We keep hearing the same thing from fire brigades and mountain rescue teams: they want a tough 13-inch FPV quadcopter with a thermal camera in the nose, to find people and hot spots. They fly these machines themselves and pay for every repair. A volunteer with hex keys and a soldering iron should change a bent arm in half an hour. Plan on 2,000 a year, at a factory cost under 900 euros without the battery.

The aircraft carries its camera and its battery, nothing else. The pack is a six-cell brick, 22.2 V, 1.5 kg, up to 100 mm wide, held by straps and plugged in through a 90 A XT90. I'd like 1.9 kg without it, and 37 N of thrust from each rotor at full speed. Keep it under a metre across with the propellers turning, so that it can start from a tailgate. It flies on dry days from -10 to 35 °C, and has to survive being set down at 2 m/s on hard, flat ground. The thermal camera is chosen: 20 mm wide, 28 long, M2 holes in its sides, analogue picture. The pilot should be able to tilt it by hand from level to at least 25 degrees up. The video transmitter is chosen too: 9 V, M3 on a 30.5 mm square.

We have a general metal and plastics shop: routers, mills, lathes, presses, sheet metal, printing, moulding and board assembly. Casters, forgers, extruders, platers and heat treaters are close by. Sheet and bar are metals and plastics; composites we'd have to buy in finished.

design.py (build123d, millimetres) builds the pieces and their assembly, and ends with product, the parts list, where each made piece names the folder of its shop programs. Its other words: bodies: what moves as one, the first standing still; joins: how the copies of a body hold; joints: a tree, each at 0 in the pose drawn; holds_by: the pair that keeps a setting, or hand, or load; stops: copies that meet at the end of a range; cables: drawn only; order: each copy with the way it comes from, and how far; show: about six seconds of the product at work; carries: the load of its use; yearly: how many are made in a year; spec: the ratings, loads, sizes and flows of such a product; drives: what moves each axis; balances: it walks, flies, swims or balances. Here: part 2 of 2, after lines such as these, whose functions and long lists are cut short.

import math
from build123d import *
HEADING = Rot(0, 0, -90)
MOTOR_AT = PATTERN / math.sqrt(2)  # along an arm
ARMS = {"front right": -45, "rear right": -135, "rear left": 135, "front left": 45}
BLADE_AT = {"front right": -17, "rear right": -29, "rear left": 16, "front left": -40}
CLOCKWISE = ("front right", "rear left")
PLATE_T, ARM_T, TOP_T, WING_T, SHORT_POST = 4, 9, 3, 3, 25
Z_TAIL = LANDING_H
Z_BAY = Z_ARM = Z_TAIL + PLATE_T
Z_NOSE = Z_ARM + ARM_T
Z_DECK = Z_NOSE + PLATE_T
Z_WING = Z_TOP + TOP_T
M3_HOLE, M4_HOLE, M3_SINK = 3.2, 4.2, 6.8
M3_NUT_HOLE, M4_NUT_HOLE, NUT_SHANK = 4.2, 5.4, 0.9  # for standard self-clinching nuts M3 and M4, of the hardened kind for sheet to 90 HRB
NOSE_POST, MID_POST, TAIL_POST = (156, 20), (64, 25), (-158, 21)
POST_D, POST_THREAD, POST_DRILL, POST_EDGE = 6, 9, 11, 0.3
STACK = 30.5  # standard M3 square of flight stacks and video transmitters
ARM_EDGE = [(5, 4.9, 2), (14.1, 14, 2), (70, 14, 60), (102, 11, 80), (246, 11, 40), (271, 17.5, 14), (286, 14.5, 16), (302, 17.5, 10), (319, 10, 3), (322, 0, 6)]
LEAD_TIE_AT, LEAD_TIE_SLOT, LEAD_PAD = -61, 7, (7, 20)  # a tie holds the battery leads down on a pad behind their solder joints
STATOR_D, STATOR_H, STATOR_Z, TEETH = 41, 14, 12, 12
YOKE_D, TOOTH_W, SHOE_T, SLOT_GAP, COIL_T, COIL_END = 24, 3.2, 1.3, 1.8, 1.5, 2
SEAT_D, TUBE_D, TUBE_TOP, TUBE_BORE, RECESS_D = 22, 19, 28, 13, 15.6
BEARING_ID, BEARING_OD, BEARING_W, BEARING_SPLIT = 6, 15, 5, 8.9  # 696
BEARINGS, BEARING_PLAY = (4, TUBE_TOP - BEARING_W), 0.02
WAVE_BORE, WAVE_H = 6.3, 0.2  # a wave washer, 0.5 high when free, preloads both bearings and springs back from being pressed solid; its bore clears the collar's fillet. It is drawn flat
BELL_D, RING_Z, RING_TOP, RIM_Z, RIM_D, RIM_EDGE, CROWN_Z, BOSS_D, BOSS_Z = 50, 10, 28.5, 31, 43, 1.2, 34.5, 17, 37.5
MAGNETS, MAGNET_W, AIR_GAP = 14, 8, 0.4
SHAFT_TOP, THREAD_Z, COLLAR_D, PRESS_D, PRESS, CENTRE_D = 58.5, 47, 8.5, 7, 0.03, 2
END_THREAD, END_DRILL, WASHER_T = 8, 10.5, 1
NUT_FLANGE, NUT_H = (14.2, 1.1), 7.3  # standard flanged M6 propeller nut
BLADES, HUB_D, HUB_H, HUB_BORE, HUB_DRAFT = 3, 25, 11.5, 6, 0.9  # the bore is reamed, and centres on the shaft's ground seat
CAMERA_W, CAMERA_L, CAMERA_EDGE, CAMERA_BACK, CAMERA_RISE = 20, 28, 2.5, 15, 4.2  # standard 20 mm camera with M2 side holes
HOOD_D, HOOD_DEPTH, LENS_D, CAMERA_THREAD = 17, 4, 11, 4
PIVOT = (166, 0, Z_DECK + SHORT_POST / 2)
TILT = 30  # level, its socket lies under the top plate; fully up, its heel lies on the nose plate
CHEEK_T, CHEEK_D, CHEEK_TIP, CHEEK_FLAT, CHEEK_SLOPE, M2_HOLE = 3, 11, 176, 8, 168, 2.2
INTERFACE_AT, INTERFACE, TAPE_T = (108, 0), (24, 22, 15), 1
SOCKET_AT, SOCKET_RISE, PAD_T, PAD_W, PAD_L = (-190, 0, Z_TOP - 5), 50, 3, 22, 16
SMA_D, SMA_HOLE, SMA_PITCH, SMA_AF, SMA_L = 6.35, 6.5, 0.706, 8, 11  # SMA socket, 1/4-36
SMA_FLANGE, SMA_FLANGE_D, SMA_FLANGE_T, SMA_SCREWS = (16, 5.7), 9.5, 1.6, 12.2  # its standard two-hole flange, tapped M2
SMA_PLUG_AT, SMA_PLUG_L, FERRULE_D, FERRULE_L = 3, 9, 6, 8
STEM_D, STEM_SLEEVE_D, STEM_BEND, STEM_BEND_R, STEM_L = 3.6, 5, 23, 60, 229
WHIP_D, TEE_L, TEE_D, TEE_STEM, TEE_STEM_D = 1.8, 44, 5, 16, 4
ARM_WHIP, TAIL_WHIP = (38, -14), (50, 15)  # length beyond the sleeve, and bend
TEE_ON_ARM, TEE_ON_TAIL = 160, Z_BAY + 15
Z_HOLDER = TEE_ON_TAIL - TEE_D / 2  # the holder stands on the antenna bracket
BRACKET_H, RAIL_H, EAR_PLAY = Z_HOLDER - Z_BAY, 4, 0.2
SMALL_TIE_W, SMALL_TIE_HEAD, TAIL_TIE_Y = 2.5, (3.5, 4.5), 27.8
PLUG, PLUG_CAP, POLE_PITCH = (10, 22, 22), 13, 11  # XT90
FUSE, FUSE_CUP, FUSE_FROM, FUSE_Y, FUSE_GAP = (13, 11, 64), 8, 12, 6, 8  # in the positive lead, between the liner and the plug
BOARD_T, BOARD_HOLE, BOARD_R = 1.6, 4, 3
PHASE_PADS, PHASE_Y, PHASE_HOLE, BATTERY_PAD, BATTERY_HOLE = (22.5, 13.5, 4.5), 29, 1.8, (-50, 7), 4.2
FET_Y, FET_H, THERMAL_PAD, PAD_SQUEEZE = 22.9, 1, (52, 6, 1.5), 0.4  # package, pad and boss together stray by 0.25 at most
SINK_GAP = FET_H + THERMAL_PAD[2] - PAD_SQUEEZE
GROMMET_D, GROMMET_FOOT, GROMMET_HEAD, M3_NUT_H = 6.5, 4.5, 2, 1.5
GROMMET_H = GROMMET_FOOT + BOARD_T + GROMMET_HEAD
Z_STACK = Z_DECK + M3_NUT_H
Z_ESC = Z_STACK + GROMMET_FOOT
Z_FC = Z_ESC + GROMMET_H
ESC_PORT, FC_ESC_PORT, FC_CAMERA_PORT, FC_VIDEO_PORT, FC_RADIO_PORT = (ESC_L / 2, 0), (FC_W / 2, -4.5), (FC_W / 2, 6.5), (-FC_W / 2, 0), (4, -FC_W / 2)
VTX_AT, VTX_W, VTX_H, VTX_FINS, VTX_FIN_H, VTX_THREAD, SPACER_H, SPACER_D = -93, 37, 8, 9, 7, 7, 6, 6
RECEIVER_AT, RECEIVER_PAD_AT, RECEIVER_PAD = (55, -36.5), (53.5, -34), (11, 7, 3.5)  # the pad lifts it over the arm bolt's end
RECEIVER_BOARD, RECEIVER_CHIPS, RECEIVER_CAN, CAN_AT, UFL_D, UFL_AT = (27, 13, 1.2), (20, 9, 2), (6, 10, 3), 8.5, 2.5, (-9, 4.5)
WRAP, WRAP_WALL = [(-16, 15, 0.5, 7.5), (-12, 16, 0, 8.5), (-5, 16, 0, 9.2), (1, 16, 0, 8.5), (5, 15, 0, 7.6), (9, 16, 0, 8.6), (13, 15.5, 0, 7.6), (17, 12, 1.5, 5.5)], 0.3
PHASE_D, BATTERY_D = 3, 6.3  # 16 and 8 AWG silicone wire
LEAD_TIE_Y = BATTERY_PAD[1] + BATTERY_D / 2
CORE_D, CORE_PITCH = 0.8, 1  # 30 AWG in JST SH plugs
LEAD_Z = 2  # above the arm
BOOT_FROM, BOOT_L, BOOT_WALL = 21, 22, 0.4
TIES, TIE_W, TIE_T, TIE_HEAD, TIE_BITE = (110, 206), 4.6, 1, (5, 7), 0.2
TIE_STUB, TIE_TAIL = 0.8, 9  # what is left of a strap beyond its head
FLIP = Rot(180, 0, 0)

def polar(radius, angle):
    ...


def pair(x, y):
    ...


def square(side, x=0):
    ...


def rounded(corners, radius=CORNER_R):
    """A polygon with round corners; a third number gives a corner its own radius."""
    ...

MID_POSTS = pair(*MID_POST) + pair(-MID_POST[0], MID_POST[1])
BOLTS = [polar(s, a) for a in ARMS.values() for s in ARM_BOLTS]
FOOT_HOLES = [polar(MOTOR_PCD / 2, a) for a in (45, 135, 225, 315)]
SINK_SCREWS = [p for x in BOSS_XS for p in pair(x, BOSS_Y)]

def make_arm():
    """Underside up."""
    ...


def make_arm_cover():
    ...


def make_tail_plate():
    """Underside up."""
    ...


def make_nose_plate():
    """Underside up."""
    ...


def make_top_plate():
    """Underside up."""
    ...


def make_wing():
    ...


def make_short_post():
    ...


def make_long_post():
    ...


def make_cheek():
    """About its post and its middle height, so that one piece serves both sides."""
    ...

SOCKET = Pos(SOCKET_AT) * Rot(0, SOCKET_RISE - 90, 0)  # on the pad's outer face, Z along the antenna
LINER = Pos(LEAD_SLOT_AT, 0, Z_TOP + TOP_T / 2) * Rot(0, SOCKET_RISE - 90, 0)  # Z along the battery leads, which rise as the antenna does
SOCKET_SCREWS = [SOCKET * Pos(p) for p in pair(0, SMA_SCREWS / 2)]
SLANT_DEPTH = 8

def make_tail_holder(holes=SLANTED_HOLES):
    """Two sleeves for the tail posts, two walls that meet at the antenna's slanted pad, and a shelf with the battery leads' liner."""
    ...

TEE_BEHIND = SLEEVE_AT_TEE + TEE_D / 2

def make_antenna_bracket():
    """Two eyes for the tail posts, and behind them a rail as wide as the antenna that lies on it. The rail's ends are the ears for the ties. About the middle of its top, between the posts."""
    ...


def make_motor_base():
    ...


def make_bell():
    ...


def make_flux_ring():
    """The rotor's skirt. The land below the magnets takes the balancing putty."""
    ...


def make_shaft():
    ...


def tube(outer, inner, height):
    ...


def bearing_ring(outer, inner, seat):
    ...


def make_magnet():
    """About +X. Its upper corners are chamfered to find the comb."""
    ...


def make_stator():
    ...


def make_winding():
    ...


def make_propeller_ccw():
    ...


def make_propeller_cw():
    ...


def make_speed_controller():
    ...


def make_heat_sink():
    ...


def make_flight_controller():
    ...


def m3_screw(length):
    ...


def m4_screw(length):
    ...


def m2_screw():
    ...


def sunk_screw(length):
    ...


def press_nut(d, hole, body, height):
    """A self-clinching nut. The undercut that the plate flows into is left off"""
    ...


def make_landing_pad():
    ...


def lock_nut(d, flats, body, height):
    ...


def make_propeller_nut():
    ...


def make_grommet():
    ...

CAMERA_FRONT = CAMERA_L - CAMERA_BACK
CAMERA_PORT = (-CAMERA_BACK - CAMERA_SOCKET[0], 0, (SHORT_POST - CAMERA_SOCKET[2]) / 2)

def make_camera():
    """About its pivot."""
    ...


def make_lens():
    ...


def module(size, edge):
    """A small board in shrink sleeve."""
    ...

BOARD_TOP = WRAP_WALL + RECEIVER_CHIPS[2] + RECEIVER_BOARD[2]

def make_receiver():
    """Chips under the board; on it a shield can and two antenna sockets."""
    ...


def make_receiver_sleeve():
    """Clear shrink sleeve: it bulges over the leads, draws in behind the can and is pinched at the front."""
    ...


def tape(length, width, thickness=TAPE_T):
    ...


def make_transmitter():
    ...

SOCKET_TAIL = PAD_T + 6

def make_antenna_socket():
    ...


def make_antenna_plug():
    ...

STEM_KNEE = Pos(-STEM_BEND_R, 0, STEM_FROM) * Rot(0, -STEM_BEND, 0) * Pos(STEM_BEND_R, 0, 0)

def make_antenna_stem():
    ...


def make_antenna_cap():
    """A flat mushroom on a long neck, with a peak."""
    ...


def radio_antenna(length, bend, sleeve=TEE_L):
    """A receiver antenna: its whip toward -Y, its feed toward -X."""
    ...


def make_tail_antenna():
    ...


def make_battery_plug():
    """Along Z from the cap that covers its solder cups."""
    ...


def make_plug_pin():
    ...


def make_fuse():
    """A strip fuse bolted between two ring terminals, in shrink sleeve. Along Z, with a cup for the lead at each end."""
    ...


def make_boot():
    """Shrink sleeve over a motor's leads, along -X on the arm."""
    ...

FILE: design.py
def cable_tie(inside, head_at, width=TIE_W, tail=TIE_STUB, head=TIE_HEAD):
    """A loop in XY about the outline that it grips, its head on the -X side."""
    with BuildPart() as tie:
        with BuildSketch():
            add(rounded(inside))
            offset(amount=TIE_T)
        extrude(amount=width / 2, both=True)
        with Locations(head_at):
            Box(*head, width + 2, align=(Align.MAX, Align.CENTER, Align.CENTER))
        with Locations((head_at[0] - head[0], head_at[1])):
            Box(head[0], 3 * TIE_T, width + 0.4, mode=Mode.SUBTRACT)  # the pawl's window
            with Locations((head[0] / 2, TIE_T / 2)):
                Box(head[0] / 2 + tail, TIE_T, width, align=(Align.MAX, Align.CENTER, Align.CENTER))
        extrude(rounded(inside), width, both=True, mode=Mode.SUBTRACT)
    return tie.part


ARM_HALF = ARM_EDGE[3][1] + 0.1
ROUND_ARM = [(ARM_HALF, 0, 0.1), (ARM_HALF, ARM_T + 0.1, 0.1), (1.6 * PHASE_D, ARM_T + LEAD_Z + PHASE_D / 2 + 0.1, 1.5), (-1.6 * PHASE_D, ARM_T + LEAD_Z + PHASE_D / 2 + 0.1, 1.5),
             (-ARM_HALF, ARM_T + 0.1, 0.1), (-ARM_HALF, 0, 0.1)]


def make_arm_tie():
    return cable_tie([(x, y - 0.02 * (y == 0), r) for x, y, r in ROUND_ARM], (-ARM_HALF, TIE_T))


def make_antenna_tie():
    under = [(-2, TIE_BITE - 0.1 - TEE_STEM_D, 2), (2, TIE_BITE - 0.1 - TEE_STEM_D, 2)]
    return cable_tie([(x, y - 0.1 * (y == 0), r) for x, y, r in ROUND_ARM] + under, (-ARM_HALF, ARM_T / 2), tail=TIE_TAIL)


Z_LEADS = Z_ESC + BOARD_T + BATTERY_D / 2


def make_lead_tie():
    """Through the nose plate, and over both battery leads."""
    half = [(LEAD_TIE_Y, 0, 0.1), (LEAD_TIE_Y, Z_LEADS + BATTERY_D / 2 - Z_NOSE - TIE_BITE, BATTERY_D / 2)]
    return cable_tie(half + [(-x, y, r) for x, y, r in reversed(half)], (-LEAD_TIE_Y, PLATE_T + TIE_HEAD[1] / 2 + 1))


def make_tail_tie():
    """About the antenna's axis: over its sleeve, down both sides, and under the bracket's ear."""
    r, low = TEE_D / 2 - TIE_BITE / 2, TIE_BITE / 2 - TEE_D / 2 - RAIL_H
    return cable_tie([(r, low, 0.2), (r, r, r - 0.05), (-r, r, r - 0.05), (-r, low, 0.2)], (-r, low / 2), SMALL_TIE_W, head=SMALL_TIE_HEAD)


# ---- Places
def on_arm(name, s, t=0, z=0):
    return Rot(0, 0, ARMS[name]) * Pos(s, t, z)


def at(place, x=0, y=0, z=0):
    return [round(v, 3) for v in (place * Pos(x, y, z)).position]


def way(place, x, y, z):
    return [round(b - a, 3) for a, b in zip(at(place), at(place, x, y, z))]


ACROSS = Rot(0, 90, 0) * Rot(0, 0, 90)  # XY onto the section of an arm
MOTORS = {name: on_arm(name, MOTOR_AT, 0, Z_NOSE) for name in ARMS}
ROTORS = {name: Pos(place.position) * Rot(0, 0, BLADE_AT[name]) for name, place in MOTORS.items()}
FUSE_PLACE = LINER * Pos(0, -FUSE_Y, FUSE_FROM)
PLUG_PLACE = LINER * Pos(0, 0, FUSE_FROM + FUSE[2] + FUSE_GAP)
ARM_TEE = on_arm("front right", TEE_ON_ARM, 0, Z_ARM - TEE_D / 2)
TAIL_TEE = Pos(TAIL_POST[0] - TEE_BEHIND, 0, TEE_ON_TAIL) * Rot(0, 180, 0)
RECEIVER = Pos(*RECEIVER_AT, Z_DECK + RECEIVER_PAD[2])
Z_VTX = Z_BAY + SPACER_H

if __name__ == "__main__":
    arm, wing, short_post, long_post, cheek = make_arm(), make_wing(), make_short_post(), make_long_post(), make_cheek()
    base, bell, ring, shaft, washer = make_motor_base(), make_bell(), make_flux_ring(), make_shaft(), tube(8, M3_HOLE, WASHER_T)
    magnet, stator, winding, boot = make_magnet(), make_stator(), make_winding(), make_boot()
    outer_ring, inner_ring = bearing_ring(BEARING_OD, BEARING_SPLIT + BEARING_PLAY, BEARING_OD), bearing_ring(BEARING_SPLIT, BEARING_ID, BEARING_ID)
    cw, ccw, propeller_nut = make_propeller_cw(), make_propeller_ccw(), make_propeller_nut()
    arm_bolt, motor_screw, plate_screw, stack_screw, transmitter_screw = m4_screw(20), m4_screw(14), m3_screw(8), sunk_screw(40), m3_screw(14)
    wing_screw, tail_screw, small_screw, stack_nut = sunk_screw(12), sunk_screw(8), m2_screw(), lock_nut(3, 5.5, 2.4, 4)
    arm_nut, stack_press_nut, thermal_pad = press_nut(4, M4_NUT_HOLE, 7.9, 2), press_nut(3, M3_NUT_HOLE, 6.3, M3_NUT_H), tape(*THERMAL_PAD)
    arm_cover, post_spacer, through_screw, landing_pad = make_arm_cover(), tube(POST_D, M3_HOLE, ARM_T), sunk_screw(25), make_landing_pad()
    grommet, spacer, wave_washer, pin, arm_tie, tail_tie = make_grommet(), tube(SPACER_D, M3_HOLE, SPACER_H), tube(COLLAR_D, WAVE_BORE, WAVE_H), make_plug_pin(), make_arm_tie(), make_tail_tie()
    assembly = Compound(children=[
        Pos(0, 0, Z_DECK) * FLIP * make_nose_plate(),  # Nose plate-1
        Pos(0, 0, Z_BAY) * FLIP * make_tail_plate(),  # Tail plate-1
        Pos(0, 0, Z_WING) * FLIP * make_top_plate(),  # Top plate-1
        *[Rot(0, 0, turn) * Pos(0, 0, Z_WING) * wing for turn in (0, 180)],  # Wing
        *[on_arm(name, 0, 0, Z_NOSE) * FLIP * arm for name in ARMS],  # Arm
        *[on_arm(name, 0, 0, Z_ARM) * arm_cover for name in ARMS],  # Arm cover
        *[Pos(*p, Z_TAIL) * FLIP * arm_bolt for p in BOLTS],  # Arm bolt
        *[Pos(*p, Z_DECK) * arm_nut for p in BOLTS],  # Arm nut
        *[Pos(*p, Z_DECK) * short_post for p in MID_POSTS + pair(*NOSE_POST)],  # Short post
        *[Pos(*p, Z_BAY) * long_post for p in pair(*TAIL_POST)],  # Long post
        *[Pos(*p, Z_ARM) * post_spacer for p in MID_POSTS],  # Post spacer
        *[Pos(*p, Z_TAIL) * FLIP * through_screw for p in MID_POSTS],  # Through screw
        *[Pos(*p, Z_TAIL) * landing_pad for p in MID_POSTS],  # Landing pad
        *[Pos(*p, Z_NOSE) * FLIP * plate_screw for p in pair(*NOSE_POST)],  # Post screw
        *[Pos(*p, Z_TAIL) * FLIP * plate_screw for p in pair(*TAIL_POST)],  # Post screw
        *[Pos(*p, Z_WING) * plate_screw for p in pair(*NOSE_POST)],  # Post screw
        *[Pos(*p, Z_WING) * tail_screw for p in pair(*TAIL_POST)],  # Tail screw
        *[Pos(*p, Z_WING + WING_T) * wing_screw for p in MID_POSTS],  # Wing screw
        *[place * base for place in MOTORS.values()],  # Motor base
        *[place * Pos(*p, -ARM_T) * FLIP * motor_screw for place in MOTORS.values() for p in FOOT_HOLES],  # Motor screw
        *[place * Pos(0, 0, STATOR_Z) * stator for place in MOTORS.values()],  # Stator
        *[place * Pos(0, 0, STATOR_Z) * winding for place in MOTORS.values()],  # Winding
        *[place * Pos(0, 0, z) * outer_ring for place in MOTORS.values() for z in BEARINGS],  # Bearing outer ring
        *[place * Pos(0, 0, z) * inner_ring for place in ROTORS.values() for z in BEARINGS],  # Bearing inner ring
        *[place * Pos(0, 0, TUBE_TOP) * wave_washer for place in ROTORS.values()],  # Wave washer
        *[place * bell for place in ROTORS.values()],  # Bell
        *[place * ring for place in ROTORS.values()],  # Flux ring
        *[place * Rot(0, 0, k * 360 / MAGNETS) * Pos(0, 0, STATOR_Z) * magnet for place in ROTORS.values() for k in range(MAGNETS)],  # Magnet
        *[place * shaft for place in ROTORS.values()],  # Shaft
        *[place * Pos(0, 0, BEARINGS[0] - WASHER_T) * washer for place in ROTORS.values()],  # Shaft washer
        *[place * Pos(0, 0, BEARINGS[0] - WASHER_T) * FLIP * plate_screw for place in ROTORS.values()],  # Shaft screw
        *[place * Pos(0, 0, BOSS_Z) * cw for name, place in ROTORS.items() if name in CLOCKWISE],  # Propeller CW
        *[place * Pos(0, 0, BOSS_Z) * ccw for name, place in ROTORS.items() if name not in CLOCKWISE],  # Propeller CCW
        *[place * Pos(0, 0, BOSS_Z + HUB_H) * propeller_nut for place in ROTORS.values()],  # Propeller nut
        *[place * Pos(-BOOT_FROM, 0, 0) * boot for place in MOTORS.values()],  # Lead sleeve
        *[on_arm(name, s, 0, Z_ARM) * Rot(0, 0, 180 * (name != "front left")) * ACROSS * arm_tie for name in ARMS for s in TIES],  # Arm tie
        *[Pos(*p, Z_TAIL) * FLIP * stack_screw for p in square(STACK)],  # Stack screw
        *[Pos(*p, Z_DECK) * stack_press_nut for p in square(STACK)],  # Stack press nut
        *[Pos(*p, Z_STACK + k * GROMMET_H) * grommet for k in (0, 1) for p in square(STACK)],  # Grommet
        Pos(0, 0, Z_ESC) * make_speed_controller(),  # Speed controller-1
        Pos(0, 0, Z_FC) * make_flight_controller(),  # Flight controller-1
        *[Pos(*p, Z_STACK + 2 * GROMMET_H) * stack_nut for p in square(STACK)],  # Stack nut
        Pos(0, 0, Z_ESC) * make_heat_sink(),  # Heat sink-1
        *[Pos(*p, Z_ESC - SINK_GAP) * thermal_pad for p in pair(0, FET_Y)],  # Thermal pad
        *[Pos(*p, Z_ESC + BOARD_T) * small_screw for p in SINK_SCREWS],  # Sink screw
        Pos(LEAD_TIE_AT, 0, Z_DECK) * tape(*LEAD_PAD, Z_ESC + BOARD_T - Z_DECK),  # Lead pad-1
        Pos(LEAD_TIE_AT, 0, Z_NOSE) * ACROSS * make_lead_tie(),  # Lead tie-1
        PLUG_PLACE * make_battery_plug(),  # Battery plug-1
        *[PLUG_PLACE * Pos(*p, PLUG_CAP / 2) * pin for p in pair(0, POLE_PITCH / 2)],  # Plug pin
        FUSE_PLACE * make_fuse(),  # Fuse-1
        Pos(VTX_AT, 0, Z_VTX) * make_transmitter(),  # Video transmitter-1
        *[Pos(*p, Z_BAY) * spacer for p in square(STACK, VTX_AT)],  # Spacer
        *[Pos(*p, Z_TAIL) * FLIP * transmitter_screw for p in square(STACK, VTX_AT)],  # Transmitter screw
        Pos(*RECEIVER_PAD_AT, Z_DECK) * tape(*RECEIVER_PAD),  # Receiver tape-1
        RECEIVER * make_receiver(),  # Receiver-1
        RECEIVER * make_receiver_sleeve(),  # Receiver sleeve-1
        Pos(*INTERFACE_AT, Z_DECK) * tape(20, 16),  # Interface tape-1
        Pos(*INTERFACE_AT, Z_DECK + TAPE_T) * module(INTERFACE, 2.4),  # Camera interface-1
        *[turn * Pos(*NOSE_POST, 0) * cheek for turn in (Pos(0, 0, PIVOT[2]), Pos(0, 0, PIVOT[2]) * FLIP)],  # Cheek
        Pos(PIVOT) * make_camera(),  # Camera-1
        Pos(PIVOT) * Pos(CAMERA_FRONT - HOOD_DEPTH, 0, CAMERA_RISE) * Rot(0, 90, 0) * make_lens(),  # Lens-1
        *[Pos(PIVOT) * Rot(side * 90, 0, 0) * Pos(0, 0, CAMERA_W / 2 + CHEEK_T) * small_screw for side in (-1, 1)],  # Camera screw
        make_tail_holder(),  # Tail holder-1
        SOCKET * make_antenna_socket(),  # Antenna socket-1
        *[place * small_screw for place in SOCKET_SCREWS],  # Socket screw
        SOCKET * make_antenna_plug(),  # Antenna plug-1
        SOCKET * make_antenna_stem(),  # Antenna stem-1
        SOCKET * STEM_KNEE * Pos(0, 0, STEM_L) * make_antenna_cap(),  # Antenna cap-1
        ARM_TEE * radio_antenna(*ARM_WHIP),  # Radio antenna-1
        Pos(TAIL_POST[0], 0, Z_HOLDER) * make_antenna_bracket(),  # Antenna bracket-1
        TAIL_TEE * make_tail_antenna(),  # Tail antenna-1
        on_arm("front right", TEE_ON_ARM - TEE_STEM / 2, 0, Z_ARM) * ACROSS * make_antenna_tie(),  # Antenna tie-1
        *[Pos(*p, TEE_ON_TAIL) * Rot(90, 0, 0) * tail_tie for p in pair(TAIL_POST[0] - TEE_BEHIND, TAIL_TIE_Y)],  # Tail tie
    ])
    assembly.move(HEADING)


def copies(name, *numbers):
    return [f"{name}-{n}" for n in numbers]


def first(name, count):
    return copies(name, *range(1, count + 1))


def share(name, motor, count):
    """The copies that belong to one motor, counted from 1."""
    return copies(name, *range((motor - 1) * count + 1, motor * count + 1))


def headed(point):
    return at(HEADING, *point)


def put(names, z=None, travel=30, **more):
    step = {"put": [names] if isinstance(names, str) else names, **more}
    return step if z is None else {**step, "from": [0, 0, z] if isinstance(z, int) else headed(z), "travel": travel}


NUMBER = {name: k + 1 for k, name in enumerate(ARMS)}
PROPELLER = {"front right": "Propeller CW-1", "rear right": "Propeller CCW-1", "rear left": "Propeller CW-2", "front left": "Propeller CCW-2"}


def rotor_copies(name):
    n = NUMBER[name]
    return [f"{piece}-{n}" for piece in ("Bell", "Flux ring", "Shaft", "Wave washer", "Shaft washer", "Shaft screw", "Propeller nut")] + [PROPELLER[name]] + share("Magnet", n, MAGNETS) + share("Bearing inner ring", n, 2)


def motor_joins(n):
    return [[f"Stator-{n}", f"Motor base-{n}", "glue"], *[[f"Flux ring-{n}", f"Bell-{n}", how] for how in ("press", "glue")], [f"Shaft-{n}", f"Bell-{n}", "press"],
            *[[m, f"Flux ring-{n}", "glue"] for m in share("Magnet", n, MAGNETS)], *[[b, f"Motor base-{n}", how] for b in share("Bearing outer ring", n, 2) for how in ("press", "glue")],
            *[[t, f"Arm-{n}", "tie"] for t in share("Arm tie", n, len(TIES))]]


# Screws, and what they go into
LOCKED = [*zip(first("Arm bolt", 8), first("Arm nut", 8)), *zip(first("Through screw", 4), first("Short post", 4)),
          *zip(first("Post screw", 6), copies("Short post", 5, 6) + first("Long post", 2) + copies("Short post", 5, 6)),
          *zip(first("Tail screw", 2), first("Long post", 2)), *zip(first("Wing screw", 4), first("Short post", 4)), *zip(first("Shaft screw", 4), first("Shaft", 4)),
          *[(s, f"Motor base-{n}") for n in NUMBER.values() for s in share("Motor screw", n, 4)], *[(s, "Video transmitter-1") for s in first("Transmitter screw", 4)],
          *[(s, "Camera-1") for s in first("Camera screw", 2)], *[(s, "Antenna socket-1") for s in first("Socket screw", 2)], *[(s, "Heat sink-1") for s in first("Sink screw", 6)]]


def motor_steps(n):
    """Once its ring's compound has cured, each finished rotor is balanced in two planes to 0.6 g mm (G6.3 at 8,000 rpm), with putty below the magnets and inside the spigot, before it meets its stator."""
    lower, upper = zip(share("Bearing outer ring", n, 2), share("Bearing inner ring", n, 2))
    return [{"group": f"rotor {n}", "steps": [put(f"Bell-{n}"), put(f"Flux ring-{n}", -1), put(share("Magnet", n, MAGNETS), -1), put(f"Shaft-{n}", -1, 55), put(f"Wave washer-{n}", -1)]},
            {"group": f"motor {n}", "steps": [put(f"Motor base-{n}"), put(list(lower), -1), put(list(upper), 1), put([f"Stator-{n}", f"Winding-{n}"], 1),
                                              put(f"@rotor {n}", 1, 40), put(f"Shaft washer-{n}", -1), put(f"Shaft screw-{n}", -1)]},
            put(f"@motor {n}", 1), put(share("Motor screw", n, 4), -1), put(f"Lead sleeve-{n}", in_place="threaded"), put(share("Arm tie", n, len(TIES)), in_place="tied")]


def cable(d, colour, *points):
    return {"d": d, "finish": colour, "through": [[p[0] if len(p) == 3 else "frame", headed(p[-2]), headed(p[-1])] for p in points]}

def lead(colours, *points, across=None):
    """Cores side by side at the pitch of their plug, from pin 1 on."""
    def core(k, point):
        *body, place, heading = point
        aside = Vector(across or (-heading[1], heading[0], 0)).normalized() * (k - (len(colours) - 1) / 2) * CORE_PITCH
        return (*body, list(Vector(*place) + aside), heading)
    return [cable(CORE_D, f"{colour} plastic", *(core(k, point) for point in points)) for k, colour in enumerate(colours)]


def phase_lead(name, k):
    """From the winding along the arm to its pad on the speed controller."""
    sx, sy = (math.copysign(1, v) for v in polar(1, ARMS[name]))
    t, arm = sx * sy * (k - 1) * PHASE_D, on_arm(name, 0, 0, Z_NOSE)
    inward, top = way(arm, -1, 0, 0), Z_ESC + BOARD_T + PHASE_D / 2
    return cable(PHASE_D, "black rubber", (at(arm, MOTOR_AT - 16, t, STATOR_Z - COIL_END - 1.6), way(arm, -0.8, 0, -0.6)), (at(arm, MOTOR_AT - 36, t, LEAD_Z), inward),
                 (at(arm, TIES[1], t, LEAD_Z), inward), (at(arm, TIES[0] - 4, t, LEAD_Z), inward), (at(arm, 72, t + sx * sy * 8, 10.5), way(arm, -1, sx * sy * 0.25, 0.2)),
                 ([sx * PHASE_PADS[k], sy * PHASE_Y, top], [-0.45 * sx, -0.9 * sy, 0]))


def rising(*stops):
    return [(at(place, 0, y, z), way(place, 0, 0, 1)) for place, y, z in stops]


def battery_lead(side, colour):
    """Over its pad and the transmitter, and up through the liner: the positive lead to the fuse, the negative one to the plug."""
    tied, y, aft = side * BATTERY_PAD[1], side * POLE_PITCH / 2, [-1, 0, 0]
    last = [(FUSE_PLACE, 0, 0), (FUSE_PLACE, 0, FUSE_CUP)] if side < 0 else [(PLUG_PLACE, y, 0), (PLUG_PLACE, y, PLUG_CAP / 2)]
    return cable(BATTERY_D, colour, ([BATTERY_PAD[0], tied, Z_LEADS], aft), ([LEAD_TIE_AT - TIE_W / 2, tied, Z_LEADS], aft), ([-80, tied, Z_LEADS + 2.5], aft), ([-123, y, Z_LEADS + 3], aft),
                 *rising((LINER, y, -SLANT_DEPTH / 2), (LINER, y, SLANT_DEPTH / 4), *last))


def fuse_lead(colour):
    """From the fuse to the plug's positive pin."""
    y = -POLE_PITCH / 2
    return cable(BATTERY_D, colour, *rising((FUSE_PLACE, 0, FUSE[2] - FUSE_CUP), (FUSE_PLACE, 0, FUSE[2]), (PLUG_PLACE, y, 0), (PLUG_PLACE, y, PLUG_CAP / 2)))


def thread(male, d, pitch, start, end, place=(0, 0)):
    return {"male": male, "d": d, "pitch": pitch, "from": [*place, start], "to": [*place, end]}


def spin(turns):
    return {f"{name} rotor": 360 * turns * (-1 if name in CLOCKWISE else 1) for name in ARMS}


PLATE = {"material": "aluminium 7075-T6", "finish": "#45484c anodised aluminium"}
ANODISED = {"material": "aluminium 6061-T6", "finish": "#202022 anodised aluminium"}
SOFT = {"material": "TPU", "finish": "#26282b plastic"}
NYLON = {"material": "PA6-GF30", "finish": "#474b51 plastic"}
TIE = {"material": "PA6", "finish": "black plastic", "flexible": True}
STEEL = {"material": "steel", "finish": "zinc steel"}
TAPE = {"material": "foam", "finish": "dark grey foam"}
STATOR = "wound stator 4114, 12 teeth, 450 rpm/V, 47 A peak"
CAMERA = "thermal camera 20 x 20, 256 x 192, 5 V 0.5 W"
ANTENNA = "video antenna with SMA plug"
RADIO = "radio receiver with two antenna sockets, in clear shrink sleeve, 5 V 0.5 W"
PORT_Z = BOARD_T + 1.5
FOUR_WAY, EIGHT_WAY = ("red", "black", "yellow", "grey"), ("red", "black", "black", "yellow") + ("white",) * 4
FIVE_WAY = FOUR_WAY + ("black",)  # a second ground: the 9 V lead has JST SH plugs of its own width
Z_INTERFACE = Z_DECK + TAPE_T + INTERFACE[2] / 2

product = {
    "name": "13-inch FPV quadcopter with thermal camera",
    "yearly": 2000,
    "pieces": {
        "Nose plate": {"folder": "nose_plate", **PLATE},
        "Tail plate": {"folder": "tail_plate", **PLATE},
        "Top plate": {"folder": "top_plate", **PLATE, "finish": "#6d7076 anodised aluminium"},
        "Wing": {"folder": "wing", **ANODISED, "finish": "#6d7076 anodised aluminium"},
        "Arm": {"folder": "arm", **ANODISED, "finish": "#45484c anodised aluminium"},
        "Arm cover": {"folder": "arm_cover", **ANODISED, "finish": "#45484c anodised aluminium"},
        "Short post": {"folder": "short_post", **ANODISED},
        "Long post": {"folder": "long_post", **ANODISED},
        "Cheek": {"folder": "cheek", **SOFT},
        "Tail holder": {"folder": "tail_holder", **SOFT},
        "Antenna bracket": {"folder": "antenna_bracket", **SOFT},
        "Motor base": {"folder": "motor_base", **ANODISED},
        "Bell": {"folder": "bell", **ANODISED, "material": "aluminium 7075-T6"},
        "Heat sink": {"folder": "heat_sink", **ANODISED, "material": "aluminium 6063-T6"},
        "Flux ring": {"folder": "flux_ring", "material": "mild steel S235", "finish": "#202022 paint"},
        "Shaft": {"folder": "shaft", "material": "stainless steel 420", "finish": "stainless steel"},
        "Propeller CW": {"folder": "propeller_cw", **NYLON},
        "Propeller CCW": {"folder": "propeller_ccw", **NYLON},
        "Speed controller": {"folder": "speed_controller", "material": "FR4", "finish": "black plastic"},
        "Flight controller": {"folder": "flight_controller", "material": "FR4", "finish": "black plastic"},
        "Arm bolt": {"bought": "ISO7380 M4x20", "finish": "blackened steel"},
        "Motor screw": {"bought": "ISO7380 M4x14", "finish": "blackened steel"},
        "Post screw": {"bought": "ISO7380 M3x8", "finish": "stainless steel"},
        "Through screw": {"bought": "ISO10642 M3x25", "finish": "blackened steel"},
        "Post spacer": {"bought": "aluminium spacer 6 x 3.2 x 9", **ANODISED, "grams": 0.5},
        "Landing pad": {"bought": "FOOT 12x6"},
        "Shaft screw": {"bought": "ISO7380 M3x8", "finish": "blackened steel"},
        "Stack screw": {"bought": "countersunk socket screw M3 x 40, threaded up to the head", "material": "steel", "finish": "blackened steel", "grams": 2,
                        "threads": [thread(True, 3, 0.5, -1.86, -40)]},
        "Transmitter screw": {"bought": "ISO7380 M3x14"},
        "Wing screw": {"bought": "ISO10642 M3x12", "finish": "stainless steel"},
        "Tail screw": {"bought": "ISO10642 M3x8", "finish": "grey steel"},
        "Camera screw": {"bought": "ISO7045 M2x6", "finish": "stainless steel"},
        "Socket screw": {"bought": "ISO7045 M2x6", "finish": "blackened steel"},
        "Sink screw": {"bought": "ISO7045 M2x6"},
        "Arm nut": {"bought": "CLINCH M4"},
        "Stack press nut": {"bought": "CLINCH M3"},
        "Stack nut": {"bought": "ISO10511 M3"},
        "Propeller nut": {"bought": "flanged nylon-insert lock nut M6", **STEEL, "finish": "chrome", "grams": 3.5, "threads": [thread(False, 6, 1, 0, NUT_H)]},
        "Bearing outer ring": {"bought": "BEARING 696"},
        "Bearing inner ring": {"bought": "BEARING 696"},
        "Wave washer": {"bought": "wave spring washer 8.5 x 6.3 x 0.1, three waves, free height 0.5, 5 N at 0.2", "material": "spring steel", "finish": "blackened steel", "grams": 0.02},
        "Shaft washer": {"bought": "brass washer 8 x 3.2 x 1", "material": "brass", "finish": "brass", "grams": 0.35},
        "Stator": {"bought": STATOR, "material": "electrical steel M270-35A", "finish": "#2c3a2c paint", "grams": 66},
        "Winding": {"bought": STATOR, "material": "copper", "finish": "copper", "grams": 50},
        "Magnet": {"bought": "arc magnet N52H, 14 x 8 x 2", "material": "NdFeB", "finish": "nickel", "grams": 1.7},
        "Lead sleeve": {"bought": "heat-shrink sleeve 12 mm", "material": "rubber", "finish": "#33383c rubber", "grams": 0.5},
        "Arm tie": {"bought": "cable tie 4.6 x 160", **TIE, "grams": 0.7},
        "Antenna tie": {"bought": "cable tie 4.6 x 200", **TIE, "grams": 0.8},
        "Lead tie": {"bought": "cable tie 4.6 x 160", **TIE, "grams": 0.7},
        "Tail tie": {"bought": "cable tie 2.5 x 100", **TIE, "grams": 0.3},
        "Grommet": {"bought": "silicone stack grommet M3", "material": "silicone", "finish": "#c8481e rubber", "grams": 0.2},
        "Spacer": {"bought": "nylon spacer 6 x 3.2 x 6", "material": "PA6", "finish": "black plastic", "grams": 0.15},
        "Thermal pad": {"bought": "self-adhesive soft thermal pad 52 x 6 x 1.5, 6 W/mK, 40 Shore 00", "material": "silicone", "finish": "#8d96a3 rubber", "grams": 1.5},
        "Lead pad": {"bought": "self-adhesive foam block 20 x 7", **TAPE, "grams": 0.2},
        "Receiver tape": {"bought": "double-sided foam pad 11 x 7 x 3.5", **TAPE, "grams": 0.05},
        "Interface tape": {"bought": "double-sided foam tape 20 x 16", **TAPE, "grams": 0.1},
        "Battery plug": {"bought": "XT90 battery plug, 90 A", "material": "PA6", "finish": "#d9c915 plastic", "grams": 6},
        "Plug pin": {"bought": "XT90 battery plug, 90 A", "material": "brass", "finish": "gold", "grams": 3},
        "Fuse": {"bought": "MIDI strip fuse 125 A, 32 V, bolted to two ring terminals for 8 AWG, in shrink sleeve", "material": "copper", "finish": "black plastic", "grams": 20},
        "Video transmitter": {"bought": "analogue video transmitter with heat sink, 9 V 5 W", "material": "aluminium", "finish": "#202022 anodised aluminium", "grams": 28,
                              "threads": [thread(False, 3, 0.5, 0, VTX_THREAD, p) for p in square(STACK)]},
        "Receiver": {"bought": RADIO, "material": "FR4", "finish": "#6a665f plastic", "grams": 4},
        "Receiver sleeve": {"bought": RADIO, "material": "PVC", "finish": "clear", "grams": 0.5},
        "Camera interface": {"bought": "camera video and supply module, 5 V 0.3 W", "material": "FR4", "finish": "black plastic", "grams": 9},
        "Camera": {"bought": CAMERA, "material": "aluminium", "finish": "#2e2e31 anodised aluminium", "grams": 28,
                   "threads": [{"male": False, "d": 2, "pitch": 0.4, "from": [0, s * CAMERA_W / 2, 0], "to": [0, s * (CAMERA_W / 2 - CAMERA_THREAD), 0]} for s in (1, -1)]},
        "Lens": {"bought": CAMERA, "material": "germanium", "finish": "#5d4558 paint", "grams": 1},
        "Antenna socket": {"bought": "SMA socket with two-hole flange on a coaxial lead", "material": "brass", "finish": "gold", "grams": 4.5,
                           "threads": [thread(True, SMA_D, SMA_PITCH, SMA_L - PAD_T, 0), *[thread(False, 2, 0.4, -PAD_T, -PAD_T - SMA_FLANGE_T, p) for p in pair(0, SMA_SCREWS / 2)]]},
        "Antenna plug": {"bought": ANTENNA, "material": "brass", "finish": "nickel", "grams": 4,
                         "threads": [thread(False, SMA_D, SMA_PITCH, SMA_PLUG_AT, SMA_L - PAD_T)]},
        "Antenna stem": {"bought": ANTENNA, "material": "copper", "finish": "black plastic", "grams": 11},
        "Antenna cap": {"bought": ANTENNA, "material": "ABS", "finish": "#e6e6e4 plastic", "grams": 6},
        "Radio antenna": {"bought": "receiver whip antenna 60 on a coaxial lead", "material": "PVC", "finish": "black plastic", "grams": 3},
        "Tail antenna": {"bought": "receiver whip antenna 85 with a knobbed sleeve, on a coaxial lead", "material": "PVC", "finish": "black plastic", "grams": 4},
    },
    "bodies": {"frame": ["Nose plate-1"], **{f"{name} rotor": rotor_copies(name) for name in ARMS}, "camera": ["Camera-1", "Lens-1", *first("Camera screw", 2)]},
    "joins": [
        *[[nut, "Nose plate-1", "press"] for nut in first("Arm nut", 8) + first("Stack press nut", 4)],
        *[[f"Arm cover-{n}", f"Arm-{n}", "glue"] for n in NUMBER.values()],
        *[[pad, "Tail plate-1", "glue"] for pad in first("Landing pad", 4)],
        *[join for n in NUMBER.values() for join in motor_joins(n)],
        *[[fastener, tapped, "glue"] for fastener, tapped in LOCKED],  # thread lock of low strength, which a key undoes
        *[[f"Cheek-{n}", f"Short post-{n + 4}", "press"] for n in (1, 2)],
        *[[fitting, f"Long post-{n}", "press"] for fitting in ("Antenna bracket-1", "Tail holder-1") for n in (1, 2)],
        *[[pad, "Heat sink-1", "glue"] for pad in first("Thermal pad", 2)], ["Lead pad-1", "Nose plate-1", "glue"], ["Lead tie-1", "Nose plate-1", "tie"],
        *[[f"{pad} tape-1", other, "glue"] for pad, unit in (("Receiver", "Receiver sleeve-1"), ("Interface", "Camera interface-1")) for other in (unit, "Nose plate-1")],
        ["Antenna tie-1", "Arm-1", "tie"], ["Antenna tie-1", "Radio antenna-1", "tie"],
        *[join for tie in first("Tail tie", 2) for join in ([tie, "Antenna bracket-1", "tie"], [tie, "Tail antenna-1", "tie"])],
    ],
    "joints": [
        *[{"name": f"{name} rotor", "type": "hinge", "on": "frame", "moves": f"{name} rotor", "at": at(HEADING * place, z=STATOR_Z), "axis": [0, 0, 1]} for name, place in MOTORS.items()],
        {"name": "camera tilt", "type": "hinge", "on": "frame", "moves": "camera", "at": headed(PIVOT), "axis": headed((0, -1, 0)), "range": [0, TILT], "holds_by": ["Camera screw-1", "Cheek-1"]},  # both screws squeeze their soft cheeks
    ],
    "stops": [{"joint": "camera tilt", "at": 0, "between": ["Camera-1", "Top plate-1"]}, {"joint": "camera tilt", "at": TILT, "between": ["Camera-1", "Nose plate-1"]}],
    # 0.021 N m/A: 21 A rated, 47 A peak; 8,000 rpm under load
    "drives": [{"joint": f"{name} rotor", "by": [f"Stator-{n}", f"Flux ring-{n}"], "rated": 0.45, "peak": 1.0, "speed": 48000, "brake": False} for name, n in NUMBER.items()],
    "balances": True,
    # Battery rail: 6S pack (not fitted), 22.2 V, 16 A in hover, 85 A rated, by the XT90 plug and two 8 AWG leads to the speed controller's shunts, capacitors and suppressor. A 125 A fuse sits in the positive lead right behind the plug; unplugging isolates the rail.
    # The shunts' amplifier feeds all four motor processors and the flight controller, which hold the rail to the plug's 90 A.
    # Motors: one three-phase bridge of the speed controller each, 21 A rated and 47 A peak, by three 16 AWG leads. Back-EMF gives the rotor's angle; no brake or encoder.
    # Each processor keeps its duty within 1.8 V of the back-EMF at rest, rising evenly to 4.4 V at full speed, which is 47 A at most, and stops a stalled motor. The rail carries that current times the duty.
    # Flight controller: battery rail through a 1 A fuse on the speed controller, the current signal and four throttle signals by the eight-way lead. Disarming or loss of signal stops the motors.
    # Gyro, barometer, buzzer and the chip that writes volts. A TVS array guards its USB socket.
    # 9 V rail, 1 A, from the flight controller: video transmitter, by the only five-way lead; a coaxial lead goes on to the antenna socket.
    # 5 V rail, 1 A, from the flight controller: receiver (four-way lead, two coaxial leads to its antennas) and camera (four-way leads through its interface).
    "cables": [
        *[phase_lead(name, k) for name in ARMS for k in range(3)],
        battery_lead(-1, "#c8281e rubber"),
        fuse_lead("#c8281e rubber"),
        battery_lead(1, "black rubber"),
        *lead(EIGHT_WAY, ([*ESC_PORT, Z_ESC + PORT_Z], [1, 0, 0]), ([ESC_PORT[0] + 7, ESC_PORT[1] - 2, (Z_ESC + Z_FC) / 2 + PORT_Z], [0, 0, 1]), ([*FC_ESC_PORT, Z_FC + PORT_Z], [-1, 0, 0]),
              across=(0, 1, 0)),
        *lead(FOUR_WAY, ([*FC_CAMERA_PORT, Z_FC + PORT_Z], [1, 0, 0]), ([INTERFACE_AT[0] - INTERFACE[0] / 2, 0, Z_INTERFACE], [1, 0, 0])),
        *lead(FOUR_WAY, ([INTERFACE_AT[0] + INTERFACE[0] / 2, 0, Z_INTERFACE], [1, 0, 0]), ([131, 6, Z_DECK + 15], [0.7, 0, 0.7]), ("camera", at(Pos(PIVOT) * Pos(CAMERA_PORT), 2), [1, 0, 0])),
        *lead(FIVE_WAY, ([*FC_VIDEO_PORT, Z_FC + PORT_Z], [-1, 0, 0]), ([LEAD_TIE_AT, 0, Z_FC + PORT_Z], [-1, 0, 0]), ([-68, 0, Z_DECK + 7], [0, 0, -1]),
              ([VTX_AT + VTX_W / 2 - 2, 0, Z_VTX + VTX_H / 2], [-1, 0, 0]), across=(0, -1, 0)),
        *lead(FOUR_WAY, ([*FC_RADIO_PORT, Z_FC + PORT_Z], [0, -1, 0]), ([14, -34, Z_DECK + 17], [1, 0, 0]), (at(RECEIVER, WRAP[0][0], 0, BOARD_TOP + 2.5), [1, 0, 0]),
              (at(RECEIVER, -6, 0, BOARD_TOP + 3.5), [1, 0, 0]), (at(RECEIVER, 2, 0, BOARD_TOP + CORE_D / 2), [1, 0, -0.4])),
        cable(2, "#b08050 plastic", ([VTX_AT - VTX_W / 2 - 3, 0, Z_VTX + VTX_H / 2], [-1, 0, 0]), ([-150, 0, Z_DECK + 8], [-1, 0, 0.1]), (at(SOCKET, z=-SOCKET_TAIL), way(SOCKET, 0, 0, 1))),
        cable(1.2, "black plastic", (at(RECEIVER, UFL_AT[0] + UFL_D / 2, -UFL_AT[1], BOARD_TOP + 1), [1, 0, 0]), (at(RECEIVER, 4, -5.8, BOARD_TOP + 0.7), [1, 0, 0]),
              (at(RECEIVER, 11, -5.8, BOARD_TOP + 0.7), [1, 0.05, 0]), (at(RECEIVER, WRAP[-1][0], -4.5, BOARD_TOP + 0.3), [1, 0.2, -0.15]),
              (at(on_arm("front right", 90, 25, Z_NOSE + 3)), way(ARM_TEE, 0.5, -0.3, -0.8)), (at(on_arm("front right", 101, 13, Z_ARM - 3)), way(ARM_TEE, 0.7, -0.6, -0.2)),
              (at(on_arm("front right", 122, 2, Z_ARM - 3)), way(ARM_TEE, 1, -0.15, 0)), (at(ARM_TEE, -TEE_STEM, 0, 0.4), way(ARM_TEE, 1, 0, 0))),
        cable(1.2, "black plastic", (at(RECEIVER, UFL_AT[0] - UFL_D / 2, UFL_AT[1], BOARD_TOP + 1), [-1, 0, 0]), (at(RECEIVER, WRAP[0][0], UFL_AT[1], BOARD_TOP + 1), [-1, 0.2, -0.2]), ([29, -29, Z_DECK + 3.5], [-1, 0.1, -0.5]),
              ([20, -28.5, Z_DECK + 1], [-1, 0, 0]), ([-20, -28.5, Z_DECK + 1], [-1, 0, 0]), ([-30, -27.4, Z_DECK + 3.2], [-1, 0.2, 0]), ([-52, -20.5, Z_DECK + 1], [-1, 0, 0]),
              ([-72, -20.5, Z_DECK + 1], [-1, 0, 0]), ([-115, -20.5, Z_DECK - 1], [-1, 0, 0]), (at(TAIL_TEE, -TEE_STEM, 0, 0.4), [-1, 0, 0])),
    ],
    "order": [
        put("Nose plate-1"), put(first("Arm nut", 8) + first("Stack press nut", 4), 1), put(copies("Short post", 5, 6), 1), put(first("Post screw", 2), -1),
        *[step for n in NUMBER.values() for step in ({"group": f"arm {n}", "steps": [put(f"Arm-{n}"), put(f"Arm cover-{n}", -1)]}, put(f"@arm {n}", -1))],
        put(first("Post spacer", 4), -1), put("Tail plate-1", -1), put(first("Short post", 4), 1), put(first("Through screw", 4), -1),
        put(first("Arm bolt", 8), -1), put(first("Stack screw", 4), -1, 40), put(first("Landing pad", 4), -1),
        put(first("Long post", 2), 1), put(copies("Post screw", 3, 4), -1),
        *[step for n in NUMBER.values() for step in motor_steps(n)],
        {"group": "sink", "steps": [put("Heat sink-1"), put(first("Thermal pad", 2), 1)]},
        {"group": "speed controller", "steps": [put("Speed controller-1"), put(first("Grommet", 4), -1, 10), put("@sink", -1), put(first("Sink screw", 6), 1)]},
        put("Lead pad-1", 1), put("@speed controller", 1), put("Lead tie-1", in_place="tied"),
        {"group": "flight controller", "steps": [put("Flight controller-1"), put(copies("Grommet", 5, 6, 7, 8), -1, 10)]},
        put("@flight controller", 1), put(first("Stack nut", 4), 1),
        put(first("Spacer", 4), 1), put("Video transmitter-1", 1, 40), put(first("Transmitter screw", 4), -1),
        put(["Receiver tape-1", "Interface tape-1"], 1), put(["Receiver-1", "Receiver sleeve-1"], 1), put("Camera interface-1", 1),
        {"group": "tail", "steps": [put("Tail holder-1"), put("Antenna socket-1", way(SOCKET, 0, 0, -1), 12), put(first("Socket screw", 2), way(SOCKET, 0, 0, 1))]},
        put("Antenna bracket-1", 1, 45), put("@tail", 1, 45), put("Tail antenna-1", [-1, 0, 0]), put(first("Tail tie", 2), in_place="tied"), put("Radio antenna-1", -1), put("Antenna tie-1", in_place="tied"),
        put(first("Cheek", 2), 1), put(["Camera-1", "Lens-1"], [1, 0, 0]), put("Camera screw-1", [0, 1, 0], 12), put("Camera screw-2", [0, -1, 0], 12),
        put("Top plate-1", 1), put(copies("Post screw", 5, 6) + first("Tail screw", 2), 1), put(first("Wing", 2), 1), put(first("Wing screw", 4), 1),
        put(["Battery plug-1", *first("Plug pin", 2), "Fuse-1"], way(PLUG_PLACE, 0, 0, 1)),
        put(["Antenna plug-1", "Antenna stem-1", "Antenna cap-1"], way(SOCKET, 0, 0, 1), 12),
        # Each propeller is first balanced on a mandrel to 1 g mm, by sanding the undersides of its heavy blades
        put(list(PROPELLER.values()), 1), put(first("Propeller nut", 4), 1),
    ],
    "show": [{"move": {"camera tilt": 25}, "seconds": 1}, {"move": spin(1), "seconds": 1.5}, {"move": spin(9), "seconds": 3, "steady": True}, {"move": {**spin(10), "camera tilt": 0}, "seconds": 1}],
    "carries": [{"on": ["Top plate-1", *first("Wing", 2)], "newtons": 15}],
    "spec": {"grams": 1900, "volts": 22.2,
             "loads": [{"on": f"Shaft-{n}", "newtons": 37, "way": [0, 0, 1]} for n in (1, 3)]},  # thrust at full speed on a front and a rear arm; the other two mirror them
}
